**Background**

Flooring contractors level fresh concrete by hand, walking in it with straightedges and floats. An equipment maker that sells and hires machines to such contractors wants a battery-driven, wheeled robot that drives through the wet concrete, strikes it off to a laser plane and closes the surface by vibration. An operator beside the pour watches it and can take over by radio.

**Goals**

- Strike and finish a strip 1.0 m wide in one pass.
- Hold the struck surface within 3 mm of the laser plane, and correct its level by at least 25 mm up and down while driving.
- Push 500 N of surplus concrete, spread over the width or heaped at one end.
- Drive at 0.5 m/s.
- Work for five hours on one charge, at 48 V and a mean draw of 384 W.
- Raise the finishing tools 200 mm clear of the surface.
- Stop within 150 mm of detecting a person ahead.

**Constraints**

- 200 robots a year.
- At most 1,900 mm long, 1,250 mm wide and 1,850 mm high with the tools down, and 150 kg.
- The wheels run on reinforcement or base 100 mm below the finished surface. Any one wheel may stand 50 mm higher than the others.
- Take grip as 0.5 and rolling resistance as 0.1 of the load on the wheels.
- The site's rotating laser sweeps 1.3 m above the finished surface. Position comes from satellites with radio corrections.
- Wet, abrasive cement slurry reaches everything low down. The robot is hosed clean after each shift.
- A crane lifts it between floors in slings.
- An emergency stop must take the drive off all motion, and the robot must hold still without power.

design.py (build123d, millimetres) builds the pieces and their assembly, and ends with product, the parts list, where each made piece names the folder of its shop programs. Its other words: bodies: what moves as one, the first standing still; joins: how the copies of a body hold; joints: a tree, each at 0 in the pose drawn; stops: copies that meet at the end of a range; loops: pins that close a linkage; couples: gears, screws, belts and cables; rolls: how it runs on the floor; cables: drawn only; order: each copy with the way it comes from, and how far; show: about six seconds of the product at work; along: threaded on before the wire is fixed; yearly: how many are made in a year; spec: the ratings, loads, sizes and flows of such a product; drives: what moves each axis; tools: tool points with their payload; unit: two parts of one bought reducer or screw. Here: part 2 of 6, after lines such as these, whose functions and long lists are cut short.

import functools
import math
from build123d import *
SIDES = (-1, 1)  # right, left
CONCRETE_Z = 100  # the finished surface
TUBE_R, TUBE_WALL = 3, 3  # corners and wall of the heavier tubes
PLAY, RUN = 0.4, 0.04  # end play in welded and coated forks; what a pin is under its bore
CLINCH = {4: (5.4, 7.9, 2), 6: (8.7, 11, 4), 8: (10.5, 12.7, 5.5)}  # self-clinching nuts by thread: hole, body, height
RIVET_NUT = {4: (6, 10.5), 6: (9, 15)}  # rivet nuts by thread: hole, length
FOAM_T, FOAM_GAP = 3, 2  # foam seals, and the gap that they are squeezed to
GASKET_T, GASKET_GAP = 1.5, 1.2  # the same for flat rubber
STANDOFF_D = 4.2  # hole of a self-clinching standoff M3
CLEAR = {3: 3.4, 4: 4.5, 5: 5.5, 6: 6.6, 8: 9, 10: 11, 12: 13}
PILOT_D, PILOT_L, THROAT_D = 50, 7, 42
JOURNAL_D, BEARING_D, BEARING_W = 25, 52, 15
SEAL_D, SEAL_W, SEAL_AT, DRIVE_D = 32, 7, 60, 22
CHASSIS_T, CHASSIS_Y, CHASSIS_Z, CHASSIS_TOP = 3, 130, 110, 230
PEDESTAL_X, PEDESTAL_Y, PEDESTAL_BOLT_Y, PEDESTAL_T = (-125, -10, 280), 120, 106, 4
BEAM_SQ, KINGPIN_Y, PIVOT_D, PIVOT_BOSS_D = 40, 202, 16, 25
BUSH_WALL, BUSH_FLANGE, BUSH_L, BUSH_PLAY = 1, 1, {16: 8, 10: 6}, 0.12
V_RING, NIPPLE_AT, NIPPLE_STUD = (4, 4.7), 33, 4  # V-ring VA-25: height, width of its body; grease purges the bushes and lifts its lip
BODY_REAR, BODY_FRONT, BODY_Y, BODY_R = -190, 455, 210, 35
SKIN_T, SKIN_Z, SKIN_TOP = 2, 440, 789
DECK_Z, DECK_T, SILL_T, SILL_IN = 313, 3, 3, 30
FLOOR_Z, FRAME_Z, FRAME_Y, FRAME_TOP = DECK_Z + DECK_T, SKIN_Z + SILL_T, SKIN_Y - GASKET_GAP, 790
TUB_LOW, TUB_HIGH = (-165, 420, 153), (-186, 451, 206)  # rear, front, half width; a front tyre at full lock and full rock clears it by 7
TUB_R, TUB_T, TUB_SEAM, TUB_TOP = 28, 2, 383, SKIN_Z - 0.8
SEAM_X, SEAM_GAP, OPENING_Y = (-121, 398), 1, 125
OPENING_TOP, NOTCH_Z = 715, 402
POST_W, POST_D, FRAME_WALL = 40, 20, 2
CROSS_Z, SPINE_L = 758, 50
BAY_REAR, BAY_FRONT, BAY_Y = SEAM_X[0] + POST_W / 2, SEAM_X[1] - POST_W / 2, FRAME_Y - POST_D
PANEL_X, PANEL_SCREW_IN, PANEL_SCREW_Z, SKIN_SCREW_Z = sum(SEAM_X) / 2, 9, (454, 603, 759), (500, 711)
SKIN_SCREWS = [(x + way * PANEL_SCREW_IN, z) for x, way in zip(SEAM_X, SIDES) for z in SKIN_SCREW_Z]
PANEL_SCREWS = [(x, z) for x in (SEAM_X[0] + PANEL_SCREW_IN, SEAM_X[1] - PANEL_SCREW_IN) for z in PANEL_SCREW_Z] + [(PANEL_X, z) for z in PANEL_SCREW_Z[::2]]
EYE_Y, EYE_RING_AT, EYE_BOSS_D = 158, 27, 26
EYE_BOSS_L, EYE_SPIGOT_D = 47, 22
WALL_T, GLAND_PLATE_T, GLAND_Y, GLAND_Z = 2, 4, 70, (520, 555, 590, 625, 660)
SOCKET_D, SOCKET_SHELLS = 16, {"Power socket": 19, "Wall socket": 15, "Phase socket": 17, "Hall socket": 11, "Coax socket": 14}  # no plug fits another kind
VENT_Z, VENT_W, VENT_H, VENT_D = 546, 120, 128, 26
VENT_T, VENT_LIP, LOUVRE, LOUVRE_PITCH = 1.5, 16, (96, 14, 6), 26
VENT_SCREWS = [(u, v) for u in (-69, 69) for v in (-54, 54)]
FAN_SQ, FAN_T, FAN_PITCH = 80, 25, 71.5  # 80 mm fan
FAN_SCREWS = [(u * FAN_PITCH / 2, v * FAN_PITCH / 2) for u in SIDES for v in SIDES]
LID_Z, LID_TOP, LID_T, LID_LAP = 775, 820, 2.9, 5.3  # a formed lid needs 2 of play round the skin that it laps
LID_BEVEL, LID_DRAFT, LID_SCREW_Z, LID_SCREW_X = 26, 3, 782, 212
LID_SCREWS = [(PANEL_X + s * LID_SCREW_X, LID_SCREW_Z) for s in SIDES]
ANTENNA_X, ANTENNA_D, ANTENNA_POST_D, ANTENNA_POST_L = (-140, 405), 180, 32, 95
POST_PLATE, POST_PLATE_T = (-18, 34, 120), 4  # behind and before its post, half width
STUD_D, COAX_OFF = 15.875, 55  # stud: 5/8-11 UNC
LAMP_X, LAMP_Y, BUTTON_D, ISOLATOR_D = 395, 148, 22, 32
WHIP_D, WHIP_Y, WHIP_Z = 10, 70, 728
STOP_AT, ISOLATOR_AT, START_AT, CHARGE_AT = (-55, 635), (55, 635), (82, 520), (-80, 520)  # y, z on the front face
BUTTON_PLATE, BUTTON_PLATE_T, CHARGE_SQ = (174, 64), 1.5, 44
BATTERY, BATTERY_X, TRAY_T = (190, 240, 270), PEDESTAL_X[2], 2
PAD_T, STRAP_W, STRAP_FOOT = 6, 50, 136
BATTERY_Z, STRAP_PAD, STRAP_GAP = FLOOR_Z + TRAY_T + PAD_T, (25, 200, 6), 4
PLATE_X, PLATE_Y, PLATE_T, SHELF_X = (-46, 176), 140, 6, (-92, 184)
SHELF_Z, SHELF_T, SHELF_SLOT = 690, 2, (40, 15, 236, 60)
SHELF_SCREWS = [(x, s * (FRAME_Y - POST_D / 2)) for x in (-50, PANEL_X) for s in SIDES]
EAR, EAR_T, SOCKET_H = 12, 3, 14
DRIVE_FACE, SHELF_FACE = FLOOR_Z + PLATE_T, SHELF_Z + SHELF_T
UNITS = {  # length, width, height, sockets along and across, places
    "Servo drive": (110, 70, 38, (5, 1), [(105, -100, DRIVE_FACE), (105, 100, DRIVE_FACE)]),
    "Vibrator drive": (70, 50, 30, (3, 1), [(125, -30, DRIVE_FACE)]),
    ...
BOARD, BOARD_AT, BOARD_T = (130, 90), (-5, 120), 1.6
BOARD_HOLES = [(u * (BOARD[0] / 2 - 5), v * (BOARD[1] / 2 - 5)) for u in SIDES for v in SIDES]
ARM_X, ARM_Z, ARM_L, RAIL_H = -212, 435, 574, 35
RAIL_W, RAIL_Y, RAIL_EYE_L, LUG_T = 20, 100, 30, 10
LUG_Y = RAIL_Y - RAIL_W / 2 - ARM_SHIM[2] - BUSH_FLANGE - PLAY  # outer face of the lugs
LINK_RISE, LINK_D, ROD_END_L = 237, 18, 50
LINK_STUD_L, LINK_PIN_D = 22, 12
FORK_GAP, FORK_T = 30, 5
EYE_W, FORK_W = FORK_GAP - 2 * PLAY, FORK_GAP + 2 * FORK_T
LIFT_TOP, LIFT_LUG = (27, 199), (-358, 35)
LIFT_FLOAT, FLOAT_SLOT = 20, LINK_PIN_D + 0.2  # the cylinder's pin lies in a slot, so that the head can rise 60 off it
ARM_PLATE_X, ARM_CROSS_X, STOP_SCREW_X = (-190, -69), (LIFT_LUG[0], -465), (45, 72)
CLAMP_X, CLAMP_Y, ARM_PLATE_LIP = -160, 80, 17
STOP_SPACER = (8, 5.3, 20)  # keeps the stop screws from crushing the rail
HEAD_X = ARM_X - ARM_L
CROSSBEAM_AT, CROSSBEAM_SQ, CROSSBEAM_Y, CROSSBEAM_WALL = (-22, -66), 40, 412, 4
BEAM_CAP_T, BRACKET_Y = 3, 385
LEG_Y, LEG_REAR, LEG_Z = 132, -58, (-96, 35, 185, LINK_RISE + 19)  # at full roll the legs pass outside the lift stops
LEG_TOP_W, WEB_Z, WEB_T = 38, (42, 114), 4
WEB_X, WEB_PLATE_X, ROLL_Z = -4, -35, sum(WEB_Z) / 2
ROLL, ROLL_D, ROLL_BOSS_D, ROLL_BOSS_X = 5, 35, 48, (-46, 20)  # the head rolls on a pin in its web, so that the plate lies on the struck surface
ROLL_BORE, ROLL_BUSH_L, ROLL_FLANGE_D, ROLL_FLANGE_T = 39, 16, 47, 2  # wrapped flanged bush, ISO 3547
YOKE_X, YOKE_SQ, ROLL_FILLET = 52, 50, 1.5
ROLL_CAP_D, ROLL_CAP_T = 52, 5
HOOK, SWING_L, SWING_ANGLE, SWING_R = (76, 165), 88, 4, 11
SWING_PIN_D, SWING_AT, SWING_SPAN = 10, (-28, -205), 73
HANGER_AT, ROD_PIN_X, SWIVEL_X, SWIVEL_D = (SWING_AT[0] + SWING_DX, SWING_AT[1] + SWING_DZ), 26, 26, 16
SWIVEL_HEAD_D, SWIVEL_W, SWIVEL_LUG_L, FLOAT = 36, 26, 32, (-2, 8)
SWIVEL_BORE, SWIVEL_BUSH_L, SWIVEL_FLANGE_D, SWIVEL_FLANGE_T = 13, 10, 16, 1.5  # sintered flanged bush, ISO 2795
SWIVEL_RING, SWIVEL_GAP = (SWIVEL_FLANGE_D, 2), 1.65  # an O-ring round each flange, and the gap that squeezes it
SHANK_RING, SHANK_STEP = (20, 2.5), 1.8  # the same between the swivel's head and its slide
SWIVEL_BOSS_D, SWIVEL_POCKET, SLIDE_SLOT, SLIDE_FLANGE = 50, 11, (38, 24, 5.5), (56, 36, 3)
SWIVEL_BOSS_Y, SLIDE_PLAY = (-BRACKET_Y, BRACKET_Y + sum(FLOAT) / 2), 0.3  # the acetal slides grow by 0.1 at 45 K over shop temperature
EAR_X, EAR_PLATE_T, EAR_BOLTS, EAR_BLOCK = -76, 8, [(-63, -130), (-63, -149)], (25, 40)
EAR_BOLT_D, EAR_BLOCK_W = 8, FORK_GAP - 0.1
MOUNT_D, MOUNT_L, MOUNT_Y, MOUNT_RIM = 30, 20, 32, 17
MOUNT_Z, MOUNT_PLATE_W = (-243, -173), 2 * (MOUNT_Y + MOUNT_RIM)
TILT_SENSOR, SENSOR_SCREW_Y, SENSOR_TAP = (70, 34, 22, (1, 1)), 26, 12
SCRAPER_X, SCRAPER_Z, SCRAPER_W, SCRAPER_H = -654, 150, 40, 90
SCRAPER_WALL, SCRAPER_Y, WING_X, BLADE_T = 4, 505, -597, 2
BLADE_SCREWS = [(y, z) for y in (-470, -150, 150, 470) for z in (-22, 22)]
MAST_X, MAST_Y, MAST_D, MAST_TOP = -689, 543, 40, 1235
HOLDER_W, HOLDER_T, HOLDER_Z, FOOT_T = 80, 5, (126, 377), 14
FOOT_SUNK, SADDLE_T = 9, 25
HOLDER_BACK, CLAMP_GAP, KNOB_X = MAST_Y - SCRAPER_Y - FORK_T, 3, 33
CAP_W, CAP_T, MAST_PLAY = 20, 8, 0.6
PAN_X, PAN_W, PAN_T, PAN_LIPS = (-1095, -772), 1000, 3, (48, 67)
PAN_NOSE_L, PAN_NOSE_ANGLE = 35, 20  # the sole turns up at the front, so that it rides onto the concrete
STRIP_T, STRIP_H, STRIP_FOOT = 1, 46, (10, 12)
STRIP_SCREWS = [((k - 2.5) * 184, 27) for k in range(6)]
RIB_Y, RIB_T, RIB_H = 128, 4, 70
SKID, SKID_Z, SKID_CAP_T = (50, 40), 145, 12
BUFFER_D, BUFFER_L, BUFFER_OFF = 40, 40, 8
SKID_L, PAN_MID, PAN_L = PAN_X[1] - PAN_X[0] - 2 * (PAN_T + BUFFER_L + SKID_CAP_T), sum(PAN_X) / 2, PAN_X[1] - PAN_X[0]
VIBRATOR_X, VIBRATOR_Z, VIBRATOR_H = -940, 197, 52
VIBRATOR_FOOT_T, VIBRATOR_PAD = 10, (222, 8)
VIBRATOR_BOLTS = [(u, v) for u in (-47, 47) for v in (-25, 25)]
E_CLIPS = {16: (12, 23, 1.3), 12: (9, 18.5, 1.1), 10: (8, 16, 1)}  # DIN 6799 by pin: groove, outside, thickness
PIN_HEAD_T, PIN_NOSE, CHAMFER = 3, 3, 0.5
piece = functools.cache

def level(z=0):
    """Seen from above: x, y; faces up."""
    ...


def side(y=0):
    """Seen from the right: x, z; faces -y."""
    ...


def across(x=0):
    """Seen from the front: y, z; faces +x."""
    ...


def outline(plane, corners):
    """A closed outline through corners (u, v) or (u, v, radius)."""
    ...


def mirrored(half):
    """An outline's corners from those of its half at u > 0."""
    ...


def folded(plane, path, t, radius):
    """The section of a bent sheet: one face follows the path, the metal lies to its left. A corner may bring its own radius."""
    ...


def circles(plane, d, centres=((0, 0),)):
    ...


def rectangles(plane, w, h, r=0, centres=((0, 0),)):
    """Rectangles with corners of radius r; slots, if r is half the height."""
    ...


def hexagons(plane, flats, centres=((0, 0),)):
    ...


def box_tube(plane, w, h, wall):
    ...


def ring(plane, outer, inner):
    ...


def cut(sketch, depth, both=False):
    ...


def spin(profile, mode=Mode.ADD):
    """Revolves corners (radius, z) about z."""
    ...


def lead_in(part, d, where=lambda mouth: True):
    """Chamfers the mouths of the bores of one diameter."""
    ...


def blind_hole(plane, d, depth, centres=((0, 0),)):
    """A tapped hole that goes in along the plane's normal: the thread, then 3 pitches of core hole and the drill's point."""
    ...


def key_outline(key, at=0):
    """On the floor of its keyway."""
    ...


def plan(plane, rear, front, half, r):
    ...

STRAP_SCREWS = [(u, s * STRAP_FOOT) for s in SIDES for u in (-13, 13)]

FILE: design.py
EYE_TAP, EYE_SPIGOT_R, EYE_END = 24, EYE_SPIGOT_D / 2 - 0.1, -EYE_BOSS_L - POST_D
EYE_BOSS = [(EYE_SPIGOT_R - CHAMFER, EYE_END), (EYE_SPIGOT_R, EYE_END + CHAMFER), (EYE_SPIGOT_R, -EYE_BOSS_L), (EYE_BOSS_D / 2, -EYE_BOSS_L),
            (EYE_BOSS_D / 2, -CHAMFER), (EYE_BOSS_D / 2 - CHAMFER, 0)]


@piece
def make_eye_boss():
    """Its spigot is welded into both walls of the cross rail"""
    with BuildPart() as part:
        spin([(0, EYE_END), *EYE_BOSS, (0, 0)])
        blind_hole(Plane(z_dir=(0, 0, -1), origin=(0, 0, 0)), 12, EYE_TAP)
    return part.part


@piece
def make_spine():
    with BuildPart() as part:
        extrude(box_tube(level(), SPINE_L, FORK_GAP, FRAME_WALL), CROSS_Z - POST_W / 2 - FLOOR_Z)
    return part.part


@piece
def make_tower_cheek():
    """Carries the upper link and the lift cylinder. Drawn from the arm's front pivot."""
    (u, v), lap, r = LIFT_TOP, BAY_REAR - ARM_X - 12, 15
    with BuildPart() as part:
        extrude(outline(level(), [(lap, v - 34, 4), (lap, LINK_RISE + 28, 4), (lap - 38, LINK_RISE + 28), (-r, LINK_RISE + r, 13), (-r, LINK_RISE - r, 13),
                                  (u - r, LINK_RISE - r, 3), (u - r, v - r, 13), (lap - 38, v - 34)]), FORK_T)
        cut(circles(level(), LINK_PIN_D, [(0, LINK_RISE), LIFT_TOP]), FORK_T)
        lead_in(part, LINK_PIN_D)
    return part.part


@piece
def make_arm_lug():
    """Stands on the deck and reaches out over the tub. Drawn from the arm's front pivot."""
    wall, foot, r = BAY_REAR - ARM_X, FLOOR_Z - ARM_Z, 20
    with BuildPart() as part:
        extrude(outline(level(), [(wall, foot), (wall, 35), (-r, r, 18), (-r, -r, 18), (42, -r - 4, 15), (62, -55, 15), (62, foot)]), LUG_T)
        cut(circles(level(), PIVOT_D + 2 * BUSH_WALL), LUG_T)
        lead_in(part, PIVOT_D + 2 * BUSH_WALL)
    return part.part


BRACE_L = LUG_Y - LUG_T - FORK_GAP / 2


@piece
def make_lug_brace():
    """Leads the arm's thrust from its lug into the spine"""
    with BuildPart() as part:
        extrude(box_tube(side(), POST_W, POST_D, FRAME_WALL), BRACE_L / 2, both=True)
        cut(circles(level(-POST_D / 2), 4), FRAME_WALL)  # vent
    return part.part


@piece
def make_bulkhead():
    """Shuts the electrics off from the rear opening. It follows tub, sills and rails, laps the posts and is welded to them all; its top edge meets a seal in the lid."""
    gap, lean = 0.2, math.atan2(TUB_HIGH[2] - TUB_LOW[2], TUB_TOP - FLOOR_Z)
    tub = lambda z: (TUB_LOW[2] + (z - FLOOR_Z) * math.tan(lean) - TUB_T / math.cos(lean) - gap, z)
    sill, rail, lid = FRAME_Y - SILL_IN - gap, BAY_Y, BODY_Y + LID_LAP - LID_T
    low, high = FRAME_Z + POST_D + gap, FRAME_TOP - POST_W - gap
    with BuildPart() as part:
        extrude(outline(level(), mirrored([tub(FLOOR_Z), tub(SKIN_Z - gap), (sill, SKIN_Z - gap), (sill, FRAME_Z + gap), (rail, FRAME_Z + gap), (rail, low),
                                           (rail + 8, low), (rail + 8, high), (rail, high), (rail, FRAME_TOP + gap), (lid - 3, FRAME_TOP + gap),
                                           (lid - 3, FRAME_TOP + 2), (lid - LID_BEVEL - 1.4, LID_TOP - LID_T - FOAM_GAP)])), WALL_T)
        cut(circles(level(), 20, [(s * GLAND_Y, z) for s in SIDES for z in GLAND_Z]), WALL_T)
    return part.part


GLAND_MID = sum(GLAND_Z) / len(GLAND_Z)


@piece
def make_gland_plate():
    with BuildPart() as part:
        extrude(rectangles(level(), 46, GLAND_Z[-1] - GLAND_Z[0] + 46, 5), GLAND_PLATE_T)
        cut(circles(level(), SOCKET_D, [(0, z - GLAND_MID) for z in GLAND_Z]), GLAND_PLATE_T)  # M16 x 1.5
    return part.part


# Skin
def end_skin(x, seam):
    """Wraps one end of the cabinet from seam to seam."""
    way = math.copysign(1, x - seam)
    edge = seam + way * SEAM_GAP / 2
    with BuildPart() as part:
        extrude(folded(level(SKIN_Z), [(edge, -way * BODY_Y), (x, -way * BODY_Y), (x, way * BODY_Y), (edge, way * BODY_Y)], SKIN_T, BODY_R - SKIN_T),
                SKIN_TOP - SKIN_Z)
        cut(circles(side(), CLEAR[4], [(seam + way * PANEL_SCREW_IN, z) for z in SKIN_SCREW_Z]), BODY_Y, both=True)
        cut(circles(across(x), CLEAR[12], [(s * EYE_Y, CROSS_Z) for s in SIDES]), SKIN_T, both=True)
    return part.part


@piece
def make_rear_skin():
    with BuildPart() as part:
        add(end_skin(BODY_REAR, SEAM_X[0]))
        cut(outline(across(BODY_REAR), mirrored([(OPENING_Y, SKIN_Z), (OPENING_Y, OPENING_TOP, 20)])), SKIN_T)
        cut(circles(across(BODY_REAR), WHIP_D + 0.4, [(s * WHIP_Y, WHIP_Z) for s in SIDES]), SKIN_T)
    return part.part


@piece
def make_front_skin():
    with BuildPart() as part:
        add(end_skin(BODY_FRONT, SEAM_X[1]))
        cut(circles(across(BODY_FRONT), BUTTON_D + 0.4, [STOP_AT, START_AT]), -SKIN_T)  # IEC 60947-5-1, 22 mm
        cut(circles(across(BODY_FRONT), ISOLATOR_D + 0.4, [ISOLATOR_AT, CHARGE_AT]), -SKIN_T)
    return part.part


@piece
def make_button_plate():
    """Lies under stop button and isolator, which clamp it to the skin. Drawn from its middle."""
    with BuildPart() as part:
        extrude(rectangles(level(), *BUTTON_PLATE, BUTTON_PLATE[1] / 2), BUTTON_PLATE_T)
        cut(circles(level(), BUTTON_D + 0.4, [(STOP_AT[0], 0)]), BUTTON_PLATE_T)
        cut(circles(level(), ISOLATOR_D + 0.4, [(ISOLATOR_AT[0], 0)]), BUTTON_PLATE_T)
    return part.part


@piece
def make_side_panel():
    """Drawn about the middle of its vent."""
    with BuildPart() as part:
        extrude(rectangles(level(), SEAM_X[1] - SEAM_X[0] - SEAM_GAP, SKIN_TOP - SKIN_Z, 1, [(0, (SKIN_TOP + SKIN_Z) / 2 - VENT_Z)]), SKIN_T)
        cut(circles(level(), CLEAR[4], [(x - PANEL_X, z - VENT_Z) for x, z in PANEL_SCREWS + LID_SCREWS]), SKIN_T)
        cut(circles(level(), FAN_SQ - 4), SKIN_T)
        cut(circles(level(), CLINCH[4][0], VENT_SCREWS), SKIN_T)
        cut(circles(level(), CLEAR[4], FAN_SCREWS), SKIN_T)
    return part.part


@piece
def make_side_gasket():
    """Lies on the posts and rails of one side, under the panel and the edges of both end skins. Drawn like the panel"""
    low, high = FRAME_Z + 0.5 - VENT_Z, SKIN_TOP - VENT_Z
    sill, lintel = FRAME_Z + POST_D - VENT_Z, FRAME_TOP - POST_W - VENT_Z
    with BuildPart() as part:
        extrude(rectangles(level(), BAY_FRONT - BAY_REAR + 2 * POST_W, high - low, 2, [(0, (high + low) / 2)]), GASKET_T)
        cut(rectangles(level(), BAY_FRONT - BAY_REAR, lintel - sill, 4, [(0, (lintel + sill) / 2)]), GASKET_T)
        cut(circles(level(), RIVET_NUT[4][0] + 1, [(x - PANEL_X, z - VENT_Z) for x, z in PANEL_SCREWS + SKIN_SCREWS + LID_SCREWS]), GASKET_T)
    return part.part


LOUVRE_AT = [(k - 1.5) * LOUVRE_PITCH for k in range(4)]


def louvre(y, z):
    """The wedge that a louvre tool raises from the level z; it opens downward."""
    length, width, high = LOUVRE
    with BuildPart() as part:
        extrude(outline(across(), [(y - width / 2, z), (y + width / 2, z), (y - width / 2, z + high)]), length / 2, both=True)
        extrude(outline(side(y), mirrored([(length / 2, z), (length / 2 - high, z + high)])), width, both=True, mode=Mode.INTERSECT)
    return part.part


@piece
def vent_box():
    t, w, h = VENT_T, VENT_W / 2, VENT_H / 2
    flat = 2 * t + 1  # a relief at each corner; the roof laps the upper ones, and the lower ones drain
    with BuildPart() as part:
        extrude(folded(side(), [(-w - VENT_LIP, 0), (t - w, 0), (t - w, VENT_D - t), (w - t, VENT_D - t), (w - t, 0), (w + VENT_LIP, 0)], t, t),
                h - flat, both=True)
        extrude(folded(across(), [(h, FOAM_GAP), (h, VENT_D), (-h, VENT_D), (-h, FOAM_GAP)], t, t), w - flat, both=True)
        extrude(outline(side(h), mirrored([(w, FOAM_GAP), (w, VENT_D - flat - 1)])), t)
        cut(circles(level(), CLEAR[4], VENT_SCREWS), t)
    return part.part


@piece
def make_vent_hood():
    with BuildPart() as part:
        add(vent_box())
        add([louvre(y, VENT_D) for y in LOUVRE_AT])
        add([louvre(y, VENT_D - VENT_T) for y in LOUVRE_AT], mode=Mode.SUBTRACT)
    return part.part


def lid_form(inset, below=0):
    """The lid's outside, or with inset = its wall the room inside. Its rim lies at z = 0."""
    grow = LID_LAP - inset + below * math.tan(math.radians(LID_DRAFT))
    with BuildPart() as part:
        extrude(plan(level(-below), BODY_REAR - grow, BODY_FRONT + grow, BODY_Y + grow, BODY_R + grow), LID_TOP - LID_Z - inset + below, taper=LID_DRAFT)
        chamfer(part.edges().group_by(Axis.Z)[-1], LID_BEVEL - 0.55 * inset)
        creases = [e for e in part.edges() if e.bounding_box().size.Z < 0.01 and e.center().Z > 1]
        fillet(creases, 8 - inset)
    return part.part


COAX_X = (ANTENNA_X[0] + COAX_OFF + 10, ANTENNA_X[1] - COAX_OFF - 10)
LID_HOLES = {BUTTON_D + 0.5: [(LAMP_X, s * LAMP_Y) for s in SIDES], CLEAR[10]: [(x, 0) for x in ANTENNA_X], SOCKET_D + 0.5: [(x, 0) for x in COAX_X]}


@piece
def make_lid():
    with BuildPart() as part:
        add(lid_form(0))
        add(lid_form(LID_T, 1), mode=Mode.SUBTRACT)
        for d, centres in LID_HOLES.items():
            cut(circles(level(LID_TOP - LID_Z), d, centres), -LID_T)
        cut(circles(side(), CLEAR[4] + 0.5, [(x, z - LID_Z) for x, z in LID_SCREWS]), BODY_Y + LID_LAP, both=True)
    return part.part


POST_PROFILE = [(ANTENNA_POST_D / 2, 0), (ANTENNA_POST_D / 2, ANTENNA_POST_L - CHAMFER), (ANTENNA_POST_D / 2 - CHAMFER, ANTENNA_POST_L),
                (STUD_D / 2, ANTENNA_POST_L), (STUD_D / 2, ANTENNA_POST_L + 16), (STUD_D / 2 - 2, ANTENNA_POST_L + 18)]
POST_RELIEF, POST_TAP = (12.6, 4.15), 22


@piece
def make_antenna_post():
    """Its foot is bedded in sealant, which is not drawn"""
    with BuildPart() as part:
        spin([(0, 0), *POST_PROFILE, (0, POST_PROFILE[-1][1])])
        cut(ring(level(ANTENNA_POST_L), STUD_D + 1, POST_RELIEF[0]), POST_RELIEF[1])
        blind_hole(level(), 10, POST_TAP)
    return part.part


@piece
def make_post_plate():
    """Spreads a push on the antenna over the lid's underside"""
    with BuildPart() as part:
        extrude(plan(level(), *POST_PLATE, 10), POST_PLATE_T)
        cut(circles(level(), CLEAR[10]), POST_PLATE_T)
    return part.part


# Carriers of the electrics
@piece
def make_battery_tray():
    half = BATTERY[0] / 2 + TRAY_T + 1
    with BuildPart() as part:
        extrude(folded(side(), [(-half, 30), (-half, 0), (half, 0), (half, 30)], TRAY_T, TRAY_T), BATTERY[1] / 2 - 2, both=True)
        cut(circles(level(), CLEAR[8], [(0, s * PEDESTAL_BOLT_Y) for s in SIDES]), TRAY_T)
    return part.part


@piece
def make_battery_pad():
    with BuildPart() as part:
        extrude(rectangles(level(), BATTERY[0] - 6, BATTERY[1] - 4, 5), PAD_T)
        cut(rectangles(level(), 20, 40, 8, [(0, s * (PEDESTAL_BOLT_Y + 10)) for s in SIDES]), PAD_T)
    return part.part


STRAP = (BATTERY[1] / 2 + 1, BATTERY_Z + BATTERY[2] + STRAP_GAP - FLOOR_Z, STRAP_FOOT + 11)


@piece
def make_battery_strap():
    """Presses a strip of foam onto the battery."""
    half, top, toe = STRAP
    with BuildPart() as part:
        extrude(folded(across(), [(-toe, 0), (-half, 0), (-half, top), (half, top), (half, 0), (toe, 0)], TRAY_T, TRAY_T), STRAP_W / 2, both=True)
        cut(circles(level(), CLEAR[6], STRAP_SCREWS), TRAY_T)
    return part.part


def unit_screws(face):
    """Where the ears of the units on one level are screwed down."""
    return [(x + s * (unit[0] + EAR) / 2, y) for unit in UNITS.values() for x, y, z in unit[4] if z == face for s in SIDES]


@piece
def make_drive_plate():
    """Spreads the drives' heat into the deck."""
    with BuildPart() as part:
        extrude(plan(level(), *PLATE_X, PLATE_Y, 6), PLATE_T)
        cut(circles(level(), CLEAR[8], [(PEDESTAL_X[1], s * PEDESTAL_BOLT_Y) for s in SIDES]), PLATE_T)
        cut(circles(level(), 4, unit_screws(DRIVE_FACE)), PLATE_T)
    return part.part


BOARD_POSTS = [(BOARD_AT[0] + u, BOARD_AT[1] + v) for u, v in BOARD_HOLES]


@piece
def make_control_tray():
    """Hangs between the top rails, under the lid."""
    t, high, half = SHELF_T, FRAME_TOP - SHELF_Z, BAY_Y - 1
    with BuildPart() as part:
        extrude(folded(across(SHELF_X[0]), [(4 - FRAME_Y, high), (-half, high), (-half, 0), (half, 0), (half, high), (FRAME_Y - 4, high)], t, t),
                SHELF_X[1] - SHELF_X[0])
        cut(circles(level(high), CLEAR[4], SHELF_SCREWS), t)
        cut(rectangles(level(), *SHELF_SLOT[2:], 10, [SHELF_SLOT[:2]]), t)
        cut(circles(level(), CLINCH[4][0], unit_screws(SHELF_FACE)), t)
        cut(circles(level(), STANDOFF_D, BOARD_POSTS), t)
    return part.part


@piece
def make_io_board():
    with BuildPart() as part:
        extrude(rectangles(level(), *BOARD, 3), BOARD_T)
        cut(circles(level(), 3.2, BOARD_HOLES), BOARD_T)
    return part.part


# Arm and upper link
@piece
def make_arm_rail():
    """From the head's end forward."""
    with BuildPart() as part:
        extrude(box_tube(across(RAIL_EYE_L), RAIL_W, RAIL_H, FRAME_WALL), ARM_L - 2 * RAIL_EYE_L)
        cut(circles(side(), CLEAR[5], [(x, 0) for x in STOP_SCREW_X]), RAIL_W)
        cut(circles(side(), STOP_SPACER[0] + 0.2, [(x, 0) for x in STOP_SCREW_X]), -RAIL_W)
    return part.part


@piece
def make_arm_eye():
    with BuildPart() as part:
        extrude(outline(level(-RAIL_W / 2), [(RAIL_EYE_L, -RAIL_H / 2), (RAIL_EYE_L, RAIL_H / 2), (-RAIL_H / 2, RAIL_H / 2, RAIL_H / 2),
                                             (-RAIL_H / 2, -RAIL_H / 2, RAIL_H / 2)]), RAIL_W)
        cut(circles(level(), PIVOT_D), RAIL_W, both=True)
        lead_in(part, PIVOT_D)
        cut(circles(side(), 6), RAIL_H / 2)  # set screw
    return part.part


@piece
def make_arm_cross():
    with BuildPart() as part:
        extrude(box_tube(side(), RAIL_H, RAIL_W, FRAME_WALL), RAIL_Y - RAIL_W / 2, both=True)
        cut(circles(level(-RAIL_W / 2), 4), FRAME_WALL)  # vent
    return part.part


CLAMP_SCREWS = [(CLAMP_X + u, s * CLAMP_Y) for s in SIDES for u in (-11, 11)]


@piece
def make_arm_plate():
    """Its edges fold down over the rails."""
    t, half, (rear, front) = CHASSIS_T, RAIL_Y + RAIL_W / 2, ARM_PLATE_X
    with BuildPart() as part:
        extrude(folded(across(rear), [(-half, -ARM_PLATE_LIP), (-half, 0), (half, 0), (half, -ARM_PLATE_LIP)], t, TUBE_R), front - rear)
        cut(circles(level(), CLINCH[4][0], CLAMP_SCREWS), t)
        cut(circles(level(), CLEAR[6], [(front - 18, k * CLAMP_Y) for k in (-1, 0, 1)]), t)
    return part.part


@piece
def make_lift_lug():
    """The head hangs in the front end of the slot. The cylinder can lift the plate, but never press it into the slab."""
    foot, r, rear = RAIL_H / 2 - LIFT_LUG[1], 15, -LIFT_FLOAT
    with BuildPart() as part:
        extrude(outline(level(), [(r, foot), (r, r, r), (rear - r, r, r), (rear - r, foot, r)]), FORK_T)
        cut(rectangles(level(), LIFT_FLOAT + LINK_PIN_D, FLOAT_SLOT, FLOAT_SLOT / 2, [(rear / 2, 0)]), FORK_T)
    return part.part


SHAFT_L = 2 * RAIL_Y + RAIL_W - 8


@piece
def make_arm_shaft():
    with BuildPart() as part:
        extrude(circles(level(), PIVOT_D - RUN), SHAFT_L / 2, both=True)
        chamfer(part.edges().filter_by(GeomType.CIRCLE), 1)
    return part.part


@piece
def make_lift_stop():
    """At the top of the lift their slanted edges close on the crossbeam, cam the head level, and leave it 2 degrees of roll. Drawn from the head's pivot."""
    with BuildPart() as part:
        extrude(outline(level(), [(24, RAIL_H / 2, 4), (24, -RAIL_H / 2, 4), (38.7, -30, 4), (38.7, -95, 6), (80, -95, 6), (80, -30, 12), (100, -RAIL_H / 2, 4),
                                  (100, RAIL_H / 2, 4)]), FORK_T)
        cut(circles(level(), CLEAR[5], [(x, 0) for x in STOP_SCREW_X]), FORK_T)
    return part.part


LINK_TUBE_L, LINK_WALL = ARM_L - 2 * (ROD_END_L + LINK_STUD_L), 2


@piece
def make_upper_link():
    with BuildPart() as part:
        extrude(ring(level(), LINK_D, LINK_D - 2 * LINK_WALL), LINK_TUBE_L / 2, both=True)
        cut(circles(side(), 3), LINK_D)  # vent, underneath
    return part.part


STUD_PLUG_R, STUD_COLLAR, STUD_END, STUD_RELIEF = LINK_D / 2 - LINK_WALL - 0.1, 6, LINK_STUD_L + 18, (9.4, 3)
LINK_STUD = [(STUD_PLUG_R - CHAMFER, -12), (STUD_PLUG_R, CHAMFER - 12), (STUD_PLUG_R, 0), (LINK_D / 2, 0), (LINK_D / 2, STUD_COLLAR - 2),
             (LINK_D / 2 - 2, STUD_COLLAR), (6, STUD_COLLAR), (6, STUD_END - 1.3), (4.7, STUD_END)]


@piece
def make_link_stud():
    """With a pin out, half a turn of the rod end on this thread trims the head's pitch by 0.2 degrees."""
    with BuildPart() as part:
        spin([(0, LINK_STUD[0][1]), *LINK_STUD, (0, STUD_END)])
        cut(ring(level(STUD_COLLAR), 13, STUD_RELIEF[0]), STUD_RELIEF[1])
    return part.part

# Head frame
@piece
def make_crossbeam():
    with BuildPart() as part:
        extrude(box_tube(side(), CROSSBEAM_SQ, CROSSBEAM_SQ, CROSSBEAM_WALL), CROSSBEAM_Y, both=True)
        cut(circles(level(), CLEAR[4], [(0, s * SENSOR_SCREW_Y) for s in SIDES]), CROSSBEAM_SQ, both=True)
    return part.part


@piece
def make_beam_cap():
    with BuildPart() as part:
        extrude(rectangles(level(), CROSSBEAM_SQ - 2, CROSSBEAM_SQ - 2, 3), BEAM_CAP_T)
    return part.part


LEG_SLOPE = math.atan2(LEG_Y - FORK_GAP / 2, LEG_Z[2] - LEG_Z[1])


def frame_leg():
    """The left leg of the A-frame: upright on the crossbeam, leaning in, upright again for the upper link."""
    t, rear, (foot, knee, neck, top), w = FORK_T, LEG_REAR, LEG_Z, LEG_TOP_W / 2
    lean = Plane((0, LEG_Y, knee), (1, 0, 0), (0, -math.cos(LEG_SLOPE), -math.sin(LEG_SLOPE)))
    run, past = (neck - knee) / math.cos(LEG_SLOPE), 10
    with BuildPart() as part:
        extrude(folded(across(-w), [(FORK_GAP / 2, top), (FORK_GAP / 2, neck), (LEG_Y, knee), (LEG_Y, foot)], t, t + 2), LEG_TOP_W)
        extrude(folded(across(rear), [(LEG_Y - past * math.sin(LEG_SLOPE), knee + past * math.cos(LEG_SLOPE)), (LEG_Y, knee), (LEG_Y, foot)], t,
                       t + 2), -w - rear)
        extrude(outline(lean, [(rear, past), (-w, past), (-w, run - past)]), -t)
        cut(outline(side(FORK_GAP / 2), mirrored([(w, top, w), (w, LINK_RISE), (w + 1, LINK_RISE), (w + 1, top + 1)])), -t)
        cut(circles(side(FORK_GAP / 2), LINK_PIN_D, [(0, LINK_RISE)]), -t)
        lead_in(part, LINK_PIN_D)
        cut(rectangles(side(LEG_Y), CROSSBEAM_SQ + 0.4, CROSSBEAM_SQ + 0.4, 3, [CROSSBEAM_AT]), -t)
    return part.part


@piece
def make_left_leg():
    return frame_leg()


@piece
def make_right_leg():
    with BuildPart() as part:
        add(frame_leg())
        mirror(about=side(), mode=Mode.REPLACE)
    return part.part


def between_legs(z):
    """Half the room between the leaning legs."""
    return LEG_Y - (z - LEG_Z[1]) * math.tan(LEG_SLOPE)


@piece
def make_frame_web():
    """A channel between the legs, open to the rear."""
    t, (low, high), x, half = WEB_T, WEB_Z, WEB_X, between_legs
    with BuildPart() as part:
        extrude(outline(across(x - t), mirrored([(half(low + 2 * t), low + 2 * t), (half(high - 2 * t), high - 2 * t)])), t)
        extrude(folded(side(), [(x - 44, low), (x, low), (x, low + 2 * t + 1)], t, t), half(low + 2 * t) - 2, both=True)
        extrude(folded(side(), [(x, high - 2 * t - 1), (x, high), (x - 32, high)], t, t), half(high), both=True)
        cut(circles(across(x), ROLL_BOSS_D, [(0, ROLL_Z)]), -t)
    return part.part


@piece
def make_web_plate():
    """Closes the web to a box, so that the roll boss is held in two walls."""
    with BuildPart() as part:
        extrude(outline(level(), mirrored([(between_legs(z) - 0.2, z) for z in (WEB_Z[0] + WEB_T, WEB_Z[1] - WEB_T)])), WEB_T)
        cut(circles(level(), ROLL_BOSS_D, [(0, ROLL_Z)]), WEB_T)
    return part.part


ROLL_BOSS_L = ROLL_BOSS_X[1] - ROLL_BOSS_X[0]


@piece
def make_roll_boss():
    with BuildPart() as part:
        extrude(ring(level(), ROLL_BOSS_D - 0.2, ROLL_BORE), ROLL_BOSS_L / 2, both=True)
        chamfer(part.edges().filter_by(GeomType.CIRCLE), CHAMFER)
    return part.part


ROLL_END, ROLL_SEAT = ROLL_BOSS_X[0] - ROLL_FLANGE_T - PLAY / 2, ROLL_BOSS_X[1] + ROLL_FLANGE_T + PLAY / 2
ROLL_R, ROLL_COLLAR_R, ROLL_TAP = (ROLL_D - RUN) / 2, 23, 20
ROLL_JOURNAL = [(ROLL_R - 1, ROLL_END), (ROLL_R, ROLL_END + 1), (ROLL_R, ROLL_SEAT, ROLL_FILLET), (ROLL_COLLAR_R, ROLL_SEAT)]
ROLL_TAIL = [(ROLL_COLLAR_R, YOKE_X - YOKE_SQ / 2), (ROLL_D / 2 - 0.1, YOKE_X - YOKE_SQ / 2), (ROLL_D / 2 - 0.1, YOKE_X + YOKE_SQ / 2 + 3),
             (ROLL_D / 2 - 1.1, YOKE_X + YOKE_SQ / 2 + 4)]


@piece
def make_roll_pin():
    """Its tail is welded into both walls of the yoke beam.

    All the pull that the drives allow on one snagged wing, 723 N m, gives 172 MPa at the fillet and 28 MPa on the bushes"""
    with BuildPart() as part:
        spin([(0, ROLL_END), *ROLL_JOURNAL, *ROLL_TAIL, (0, ROLL_TAIL[-1][1])])
        blind_hole(level(ROLL_END), 10, ROLL_TAP)
    return part.part


ROLL_CAP = [(ROLL_CAP_D / 2, 0), (ROLL_CAP_D / 2, ROLL_CAP_T - 1), (ROLL_CAP_D / 2 - 1, ROLL_CAP_T)]


@piece
def make_roll_cap():
    """The head is drawn along by it."""
    with BuildPart() as part:
        spin([(CLEAR[10] / 2, 0), *ROLL_CAP, (CLEAR[10] / 2, ROLL_CAP_T)])
    return part.part


@piece
def make_yoke_beam():
    with BuildPart() as part:
        extrude(box_tube(side(), YOKE_SQ, YOKE_SQ, TUBE_WALL), LUG_Y - LUG_T, both=True)
        cut(circles(across(), ROLL_D), YOKE_SQ, both=True)
        cut(circles(level(-YOKE_SQ / 2), 4, [(0, 45)]), TUBE_WALL)  # vent
    return part.part


@piece
def make_head_lug():
    """A cheek of the yoke between arm and head. Its toe meets the crossbeam at the end of the roll"""
    (x, z), r, half, roll = CROSSBEAM_AT, 19, YOKE_SQ / 2 + 3, math.radians(ROLL)
    toe = ROLL_Z - (ROLL_Z - z - CROSSBEAM_SQ / 2 - LUG_Y * math.sin(roll)) / math.cos(roll)
    with BuildPart() as part:
        extrude(outline(level(), [(x - 8, toe, 3), (x + 14, toe, 3), (r, -12, 15), (46, 23, 30), (YOKE_X + half, ROLL_Z - half, 6),
                                  (YOKE_X + half, ROLL_Z + half, 4), (YOKE_X - half, ROLL_Z + half, 4), (YOKE_X - half, 40, 20), (2 - r, 14, 15)]), LUG_T)
        cut(circles(level(), PIVOT_D + 2 * BUSH_WALL), LUG_T)
        lead_in(part, PIVOT_D + 2 * BUSH_WALL)
    return part.part


BRACKET_BACK = [(-63, 35), (9, 185)]
SWING_PINS = [SWING_AT, (SWING_AT[0], SWING_AT[1] + SWING_SPAN)]


@piece
def make_side_plate():
    """The cranked bracket: a hook for the height cylinder, two pins for the links, and an ear for the vibrating plate."""
    x, z = HOOK
    with BuildPart() as part:
        extrude(outline(level(), [(*BRACKET_BACK[0], 20), (-63, -95, 6), (EAR_X, -116, 4), (EAR_X, -140, 4), (-58, -226, 8), (-13, -224, 8), (16, -96, 40),
                                  (14, 59, 40), (19, 119, 30), (38, z - 15, 10), (x + 14, z - 14, 12), (x + 14, z + 13, 12), (*BRACKET_BACK[1], 8)]), FORK_T)
        cut(circles(level(), SWING_PIN_D, [HOOK, *SWING_PINS]), FORK_T)
        cut(circles(level(), EAR_BOLT_D, EAR_BOLTS), FORK_T)
        lead_in(part, SWING_PIN_D)
        lead_in(part, EAR_BOLT_D)
        cut(rectangles(level(), CROSSBEAM_SQ + 0.4, CROSSBEAM_SQ + 0.4, 3, [CROSSBEAM_AT]), FORK_T)
    return part.part


@piece
def make_bracket_web():
    with BuildPart() as part:
        extrude(rectangles(level(), math.dist(*BRACKET_BACK) - 20, FORK_GAP), WEB_T)
    return part.part


# Scraper
SWING_W = EYE_W - 2 * BUSH_FLANGE


@piece
def make_swing_link():
    with BuildPart() as part:
        extrude(rectangles(level(), SWING_L + 2 * SWING_R, 2 * SWING_R, SWING_R, [(SWING_L / 2, 0)]), SWING_W / 2, both=True)
        cut(circles(level(), SWING_PIN_D + 2 * BUSH_WALL, [(0, 0), (SWING_L, 0)]), SWING_W, both=True)
        lead_in(part, SWING_PIN_D + 2 * BUSH_WALL)
    return part.part


HANGER_PINS, HANGER_FRONT = [(0, 0), (0, SWING_SPAN), (ROD_PIN_X, SWING_SPAN)], 44


@piece
def make_hanger_cheek():
    """Drawn from its lower link pin."""
    with BuildPart() as part:
        extrude(outline(level(), [(-15, SWING_SPAN + 18, 6), (-15, -67, 20), (12, -113, 12), (HANGER_FRONT, -113, 4),
                                  (HANGER_FRONT, SWING_SPAN + 18, 6)]), FORK_T)
        cut(circles(level(), SWING_PIN_D, HANGER_PINS), FORK_T)
        lead_in(part, SWING_PIN_D)
    return part.part


@piece
def make_swivel_lug():
    """Two are welded between a hanger's cheeks, on a gauge block, as the fork of the swivel"""
    with BuildPart() as part:
        extrude(rectangles(level(), SWIVEL_LUG_L, FORK_GAP), FORK_T)
        cut(circles(level(), SWING_PIN_D), FORK_T)
        lead_in(part, SWING_PIN_D)
    return part.part


SWIVEL_AT, SWIVEL_H = HEAD_X + HANGER_AT[0] + SWIVEL_X, FORK_GAP - 2 * SWIVEL_GAP
SWIVEL_SEAT, SLIDE_L = SCRAPER_X - SCRAPER_W / 2 - SLIDE_FLANGE[2] - SWIVEL_AT - PLAY / 2, SCRAPER_W - SWIVEL_POCKET
SWIVEL_END, SWIVEL_R, SWIVEL_TAP, SWIVEL_WASHER = SWIVEL_SEAT + SLIDE_FLANGE[2] + SLIDE_L + PLAY, SWIVEL_D / 2 - 0.03, 16, (30, 8.4, 3)
SWIVEL_SHOULDER = SWIVEL_SEAT - SHANK_STEP
SWIVEL = [(SWIVEL_HEAD_D / 2 - 1, -13), (SWIVEL_HEAD_D / 2, -12), (SWIVEL_HEAD_D / 2, SWIVEL_SHOULDER), (SHANK_RING[0] / 2, SWIVEL_SHOULDER),
          (SHANK_RING[0] / 2, SWIVEL_SEAT), (SWIVEL_R, SWIVEL_SEAT), (SWIVEL_R, SWIVEL_END - 1), (SWIVEL_R - 1, SWIVEL_END)]


@piece
def make_swivel():
    """A cross between hanger and scraper: it yaws on its upright pin in two sealed bushes, and the scraper tilts on its shank"""
    with BuildPart() as part:
        spin([(0, SWIVEL[0][1]), *SWIVEL, (0, SWIVEL[-1][1])])
        blind_hole(Plane((0, 0, SWIVEL_END), z_dir=(0, 0, -1)), 8, SWIVEL_TAP)
        extrude(rectangles(level(), SWIVEL_H, SWIVEL_W), SWIVEL_END, both=True, mode=Mode.INTERSECT)
        cut(circles(across(), SWIVEL_BORE), SWIVEL_HEAD_D, both=True)
        lead_in(part, SWIVEL_BORE)
    return part.part


@piece
def make_swivel_boss():
    """Welded flush into both walls of the scraper beam before its slot is cut.

    A cap and the blade shut its pocket, and the slide's flange its slot"""
    with BuildPart() as part:
        extrude(circles(level(), SWIVEL_BOSS_D - 0.2), SCRAPER_W)
        cut(circles(level(SCRAPER_W), THROAT_D), -SWIVEL_POCKET)
        cut(rectangles(level(), *SLIDE_SLOT), SCRAPER_W)
    return part.part


SLIDE_W = {"Fixed slide": SLIDE_SLOT[0] - SLIDE_PLAY, "Float slide": SLIDE_SLOT[0] - FLOAT[1] + FLOAT[0]}


def slide(name):
    """The bearing of a swivel's shank; its flange lies behind z = 0."""
    with BuildPart() as part:
        extrude(rectangles(level(), *SLIDE_FLANGE[:2], 4), -SLIDE_FLANGE[2])
        extrude(rectangles(level(), SLIDE_W[name], SLIDE_SLOT[1] - SLIDE_PLAY, SLIDE_SLOT[2]), SLIDE_L - 0.2)
        cut(circles(level(), SWIVEL_D), SLIDE_L, both=True)
    return part.part


@piece
def make_fixed_slide():
    return slide("Fixed slide")


@piece
def make_float_slide():
    """It floats along the beam, so that cross tilt can't bind the links"""
    return slide("Float slide")


@piece
def make_scraper_beam():
    with BuildPart() as part:
        extrude(box_tube(side(), SCRAPER_W, SCRAPER_H, SCRAPER_WALL), SCRAPER_Y, both=True)
        cut(circles(across(), SWIVEL_BOSS_D, [(y, 0) for y in SWIVEL_BOSS_Y]), SCRAPER_W, both=True)
        cut(circles(across(SCRAPER_W / 2), RIVET_NUT[6][0], BLADE_SCREWS), -SCRAPER_WALL)
        cut(circles(across(-SCRAPER_W / 2), 6, [(0, 9 - SCRAPER_H / 2)]), SCRAPER_WALL)  # vent and drain
    return part.part


@piece
def make_blade():
    """Strikes the concrete off; the top lip rolls the surplus forward."""
    edge = CONCRETE_Z - SCRAPER_Z
    with BuildPart() as part:
        extrude(folded(side(), [(18, 56), (0, 40), (0, edge + 14), (9, edge)], BLADE_T, BLADE_T + 1), SCRAPER_Y - 5, both=True)
        cut(circles(across(), CLEAR[6], BLADE_SCREWS), BLADE_T)
    return part.part


@piece
def make_scraper_wing():
    """Closes the beam's end and keeps the surplus from spilling round it."""
    edge, top, rear, front = CONCRETE_Z - SCRAPER_Z, SCRAPER_H / 2 + 4, MAST_X - SCRAPER_X - 25, WING_X - SCRAPER_X
    with BuildPart() as part:
        extrude(outline(level(), [(rear, top, 4), (rear, edge + 20, 6), (rear + 25, edge, 6), (front, edge, 2), (front, top - 6, 3),
                                  (SCRAPER_W / 2 + 5, top, 10)]), FORK_T)
    return part.part


@piece
def make_mast_holder():
    """Drawn round the mast's axis, with its back toward -y."""
    w = HOLDER_W / 2
    with BuildPart() as part:
        extrude(folded(level(), [(-w, -CLAMP_GAP), (-w, -HOLDER_BACK), (w, -HOLDER_BACK), (w, -CLAMP_GAP)], HOLDER_T, 1.5 * HOLDER_T),
                HOLDER_Z[1] - HOLDER_Z[0])
    return part.part


FOOT_BORE, FOOT_DRAIN = MAST_D + MAST_PLAY, 12


@piece
def make_mast_foot():
    w = HOLDER_W / 2
    with BuildPart() as part:
        extrude(outline(level(), mirrored([(w, -HOLDER_BACK), (w, 28, 28)])), -FOOT_T)
        cut(circles(level(), FOOT_BORE), -FOOT_SUNK)
        cut(circles(level(), FOOT_DRAIN), -FOOT_T)
    return part.part


SADDLE_TAP = 18


@piece
def make_mast_saddle():
    w = HOLDER_W / 2
    with BuildPart() as part:
        extrude(outline(level(), mirrored([(w, -HOLDER_BACK, 3), (w, -CLAMP_GAP, 1)])), SADDLE_T)
        cut(circles(level(), MAST_D), SADDLE_T)
        blind_hole(side(-CLAMP_GAP), 6, SADDLE_TAP, [(s * KNOB_X, SADDLE_T / 2) for s in SIDES])
    return part.part


@piece
def make_mast_cap():
    """Its ears stand off the saddle, so that the knobs squeeze the mast."""
    w, face = HOLDER_W / 2, CLAMP_GAP + CAP_T
    with BuildPart() as part:
        extrude(outline(level(), mirrored([(w, CLAMP_GAP), (w, face), (22, face, 6.5), (15, MAST_D / 2 + 7, 16)])), CAP_W / 2, both=True)
        cut(circles(level(), MAST_D), CAP_W, both=True)
        cut(circles(side(), CLEAR[6], [(s * KNOB_X, 0) for s in SIDES]), -MAST_D)
    return part.part


MAST_FOOT_Z, MAST_WALL = HOLDER_Z[0] - FOOT_SUNK, 2


@piece
def make_mast():
    with BuildPart() as part:
        extrude(ring(level(), MAST_D, MAST_D - 2 * MAST_WALL), MAST_TOP - MAST_FOOT_Z)
    return part.part


# Vibrating plate. The tray's pieces are drawn from the middle of its underside.
def sole(inset=0, r=0):
    """The corners of the tray's underside from rear to front, or of its floor with inset = its wall."""
    nose, x = math.radians(PAN_NOSE_ANGLE), PAN_L / 2
    return [(inset - x, inset, r), (x - PAN_NOSE_L - inset * math.tan(nose / 2), inset, r),
            (x - inset, PAN_NOSE_L * math.tan(nose) + inset * math.tan(math.pi / 4 - nose / 2), r)]


PAN_BOLTS = {end: [(s * BRACKET_Y, SKID_Z + end * BUFFER_OFF - CONCRETE_Z) for s in SIDES] for end in SIDES}


@piece
def make_pan():
    with BuildPart() as part:
        extrude(folded(side(), [(-PAN_L / 2, PAN_LIPS[0]), *sole(r=PAN_T + 1), (PAN_L / 2, PAN_LIPS[1])], PAN_T, PAN_T + 1), PAN_W / 2 - PAN_T, both=True)
        for end, bolts in PAN_BOLTS.items():
            cut(circles(across(), CLEAR[8], bolts), end * PAN_L)
        cut(circles(across(-PAN_L / 2), CLINCH[6][0], STRIP_SCREWS), PAN_T)
    return part.part


@piece
def make_pan_end():
    with BuildPart() as part:
        extrude(outline(level(), [(-PAN_L / 2, PAN_LIPS[0] - 8, 2), *sole(r=2 * PAN_T + 1), (PAN_L / 2, PAN_LIPS[1], 2),
                                  (PAN_L / 2 - 45, PAN_LIPS[1], 20), (-20, PAN_LIPS[0] - 3, 50)]), PAN_T)
    return part.part


@piece
def make_pan_rib():
    x = PAN_L / 2 - PAN_T
    with BuildPart() as part:
        extrude(outline(level(), [(-x, PAN_LIPS[0] - 2), *sole(PAN_T, 6), (x, PAN_LIPS[1] - 2), (x - 15, RIB_H, 5), (20 - x, RIB_H - 4, 5)]), RIB_T)
    return part.part


@piece
def make_trailing_strip():
    """Wipes the surface behind the tray. Drawn from the tray's rear edge."""
    with BuildPart() as part:
        extrude(folded(side(), [(-STRIP_FOOT[0], 0), (0, STRIP_FOOT[1]), (0, STRIP_H)], STRIP_T, 2 * STRIP_T), PAN_W / 2 - PAN_T, both=True)
        cut(circles(across(), CLEAR[6], STRIP_SCREWS), -STRIP_T)
        cut(circles(across(), CLEAR[8], PAN_BOLTS[-1]), -STRIP_T)
    return part.part


@piece
def make_vibrator_pad():
    """Drawn from the vibrator's middle."""
    rear = PAN_X[0] + PAN_T - VIBRATOR_X
    with BuildPart() as part:
        extrude(plan(level(), rear, rear + VIBRATOR_PAD[0], RIB_Y, 2), -VIBRATOR_PAD[1])
        cut(circles(level(), 6, VIBRATOR_BOLTS), -VIBRATOR_PAD[1])
    return part.part


@piece
def make_plate_rail():
    with BuildPart() as part:
        extrude(box_tube(across(), *SKID, TUBE_WALL), SKID_L / 2, both=True)
    return part.part


@piece
def make_rail_cap():
    with BuildPart() as part:
        extrude(rectangles(level(), *SKID, 4), SKID_CAP_T)
        cut(circles(level(), 8, [(0, BUFFER_OFF)]), SKID_CAP_T)
    return part.part


RAIL_TOP, GUSSET_X = SKID_Z + SKID[1] / 2 - ARM_Z, EAR_X - EAR_PLATE_T - MOUNT_L - FORK_T
MOUNT_HOLES = [(s * MOUNT_Y, z) for s in SIDES for z in MOUNT_Z]


@piece
def make_gusset():
    with BuildPart() as part:
        extrude(outline(level(), [(0, 0), (0, 116), (-14, 116, 4), (-99, 22, 6), (-99, 0)]), FORK_T)
    return part.part


@piece
def make_gusset_plate():
    w = MOUNT_PLATE_W / 2
    with BuildPart() as part:
        extrude(outline(level(), mirrored([(SKID[0] / 2 - 4, RAIL_TOP), (w, MOUNT_Z[0] - 14, 6), (w, MOUNT_Z[1] + 24, 10)])), FORK_T)
        cut(circles(level(), CLEAR[8], MOUNT_HOLES), FORK_T)
    return part.part


EAR_Z = sum(z for x, z in EAR_BOLTS) / 2


@piece
def make_ear_plate():
    w, neck = MOUNT_PLATE_W / 2, FORK_GAP / 2 - 0.5
    with BuildPart() as part:
        extrude(outline(level(), mirrored([(w, MOUNT_Z[0] - MOUNT_RIM, 8), (w, MOUNT_Z[1] + MOUNT_RIM, 8), (neck, MOUNT_Z[1] + MOUNT_RIM, 3),
                                           (neck, EAR_Z + EAR_BLOCK[1] / 2 + 6, 3)])), EAR_PLATE_T)
        cut(circles(level(), CLEAR[8], MOUNT_HOLES), EAR_PLATE_T)
    return part.part


@piece
def make_ear_block():
    """Two fitted bolts in reamed holes keep the plate's pitch. It fills the fork, so that they clamp it solid and leave the links their end play."""
    with BuildPart() as part:
        extrude(rectangles(side(), *EAR_BLOCK), EAR_BLOCK_W / 2, both=True)
        chamfer(part.edges().filter_by(Axis.Z).group_by(Axis.X)[-1], 1)
        cut(circles(side(), EAR_BOLT_D, [(x - EAR_X - EAR_BLOCK[0] / 2, z - EAR_Z) for x, z in EAR_BOLTS]), FORK_GAP, both=True)
        lead_in(part, EAR_BOLT_D)
    return part.part


# Standard parts
HEADS = {"ISO4762": {3: (5.5, 3, 2.5), 4: (7, 4, 3), 5: (8.5, 5, 4), 6: (10, 6, 5), 8: (13, 8, 6), 10: (16, 10, 8)},  # across, high, key
         "ISO7380": {4: (7.6, 2.2, 2.5), 5: (9.5, 2.75, 3), 6: (10.5, 3.3, 4), 8: (14, 4.4, 5)}, "ISO4017": {6: (10, 4, 0), 8: (13, 5.3, 0), 10: (16, 6.4, 0)}}


@piece
def make_screw(name):
    standard, size = name.split(" M")
    d, length = map(int, size.split("x"))
    with BuildPart() as part:
        extrude(circles(level(), d), -length)
        if standard == "ISO4026":
            cut(hexagons(level(), d / 2), -d / 2)
        else:
            wide, high, key = HEADS[standard][d]
            if standard == "ISO4017":
                extrude(hexagons(level(), wide), high)
            else:
                spin([(0, 0), (wide / 2, 0), *([(wide / 2, 0.15 * high), (0.42 * wide, 0.65 * high),
                                                (0.22 * wide, high)] if standard == "ISO7380" else [(wide / 2, 0.9 * high), (0.45 * wide, high)]), (0, high)])
                cut(hexagons(level(high), key), -0.55 * high)
    return part.part


@piece
def make_nut(d, flats, high, collar=0):
    with BuildPart() as part:
        extrude(hexagons(level(), flats), high)
        if collar:
            extrude(circles(level(high), 0.9 * flats), collar)
        cut(circles(level(), d), high + collar)
    return part.part


@piece
def make_clinch_nut(d):
    """Its shank goes into the sheet below z = 0."""
    hole, body, high = CLINCH[d]
    with BuildPart() as part:
        spin([(d / 2, -0.9), (hole / 2 + 0.04, -0.9), (hole / 2 + 0.04, 0), (body / 2, 0), (body / 2, high), (d / 2, high)])
    return part.part


@piece
def make_rivet_nut(d):
    """A plain sleeve, flush at z = 0 and threaded in its far half, without its small head, counterbore and the bulge that setting raises"""
    hole, length = RIVET_NUT[d]
    with BuildPart() as part:
        extrude(ring(level(), hole + 0.08, d), -length)
    return part.part


@piece
def make_ring(outer, inner, high):
    """Washers, bearing rings, circlips and spacers."""
    with BuildPart() as part:
        extrude(ring(level(), outer, inner), high)
    return part.part


@piece
def make_clip(outer, inner, t, mouth):
    with BuildPart() as part:
        extrude(ring(level(), outer, inner), t)
        cut(rectangles(level(), outer, mouth, 0, [(outer / 2, 0)]), t)
    return part.part


def make_e_clip(pin):
    groove, outside, t = E_CLIPS[pin]
    return make_clip(outside, groove, t, 0.86 * groove)


@piece
def make_bush(d):
    """Its flange lies on z = 0. It is 0.06 over its reamed seat, and runs on its pin with 0.1 of play once it is pressed in."""
    r, bore = d / 2 + BUSH_WALL, (d + BUSH_PLAY) / 2
    with BuildPart() as part:
        spin([(bore, -BUSH_L[d]), (r - 0.4, -BUSH_L[d]), (r + 0.03, 0.6 - BUSH_L[d]), (r + 0.03, 0), (r + 3, 0), (r + 3, BUSH_FLANGE - CHAMFER),
              (r + 2, BUSH_FLANGE), (bore + CHAMFER, BUSH_FLANGE), (bore, BUSH_FLANGE - CHAMFER)])
    return part.part


@piece
def make_roll_bush():
    """Its flange lies on z = 0; the bend behind the flange clears the pin's fillet."""
    r, bore, t, end = ROLL_BORE / 2, ROLL_D / 2 + 0.02, ROLL_FLANGE_T, ROLL_FLANGE_T - ROLL_BUSH_L
    with BuildPart() as part:
        spin([(bore, end), (r - 0.4, end), (r + 0.03, end + 1.2), (r + 0.03, 0), (ROLL_FLANGE_D / 2, 0), (ROLL_FLANGE_D / 2, t), (bore, t, t)])
    return part.part


@piece
def make_swivel_bush():
    """Its flange lies on z = 0."""
    r, bore, t, end = SWIVEL_BORE / 2, SWING_PIN_D / 2 + 0.01, SWIVEL_FLANGE_T, SWIVEL_FLANGE_T - SWIVEL_BUSH_L
    with BuildPart() as part:
        spin([(bore, end), (r - 0.3, end), (r + 0.02, end + CHAMFER), (r + 0.02, 0), (SWIVEL_FLANGE_D / 2, 0), (SWIVEL_FLANGE_D / 2, t), (bore + CHAMFER, t),
              (bore, t - CHAMFER)])
    return part.part


@piece
def make_o_ring(bore, cord):
    with BuildPart() as part:
        Torus((bore + cord) / 2, cord / 2)
    return part.part


@piece
def make_v_ring():
    """Its body grips the end of a pivot boss below z = 0, and its lip presses on the fork."""
    r, (high, body), lip = PIVOT_BOSS_D / 2 - 0.5, V_RING, BUSH_FLANGE + PLAY + 0.6
    with BuildPart() as part:
        spin([(r, -body), (r + high / 2, -body), (r + high, -1.2), (r + 1.2, -1.2), (r + high, lip - 1), (r + high, lip), (r + high - 1, lip), (r, -0.4)])
    return part.part


@piece
def make_grease_nipple():
    """DIN 71412 A, with the short thread."""
    with BuildPart() as part:
        extrude(hexagons(level(), 7), 3)
        spin([(0, -NIPPLE_STUD), (3, -NIPPLE_STUD), (3, 3), (2.4, 4), (2.4, 6), (3.25, 7.5, 1), (2, 10), (0, 10)])
    return part.part


@piece
def make_key(key):
    with BuildPart() as part:
        extrude(key_outline(key), key[2])
    return part.part


@piece
def make_seal():
    with BuildPart() as part:
        spin([(SEAL_D / 2, 0), (SEAL_D / 2 + 2, 0), (SEAL_D / 2 + 3, 5), (BEARING_D / 2 - 2, 5), (BEARING_D / 2 - 2, 0), (BEARING_D / 2, 0),
              (BEARING_D / 2, SEAL_W), (SEAL_D / 2, SEAL_W)])
    return part.part
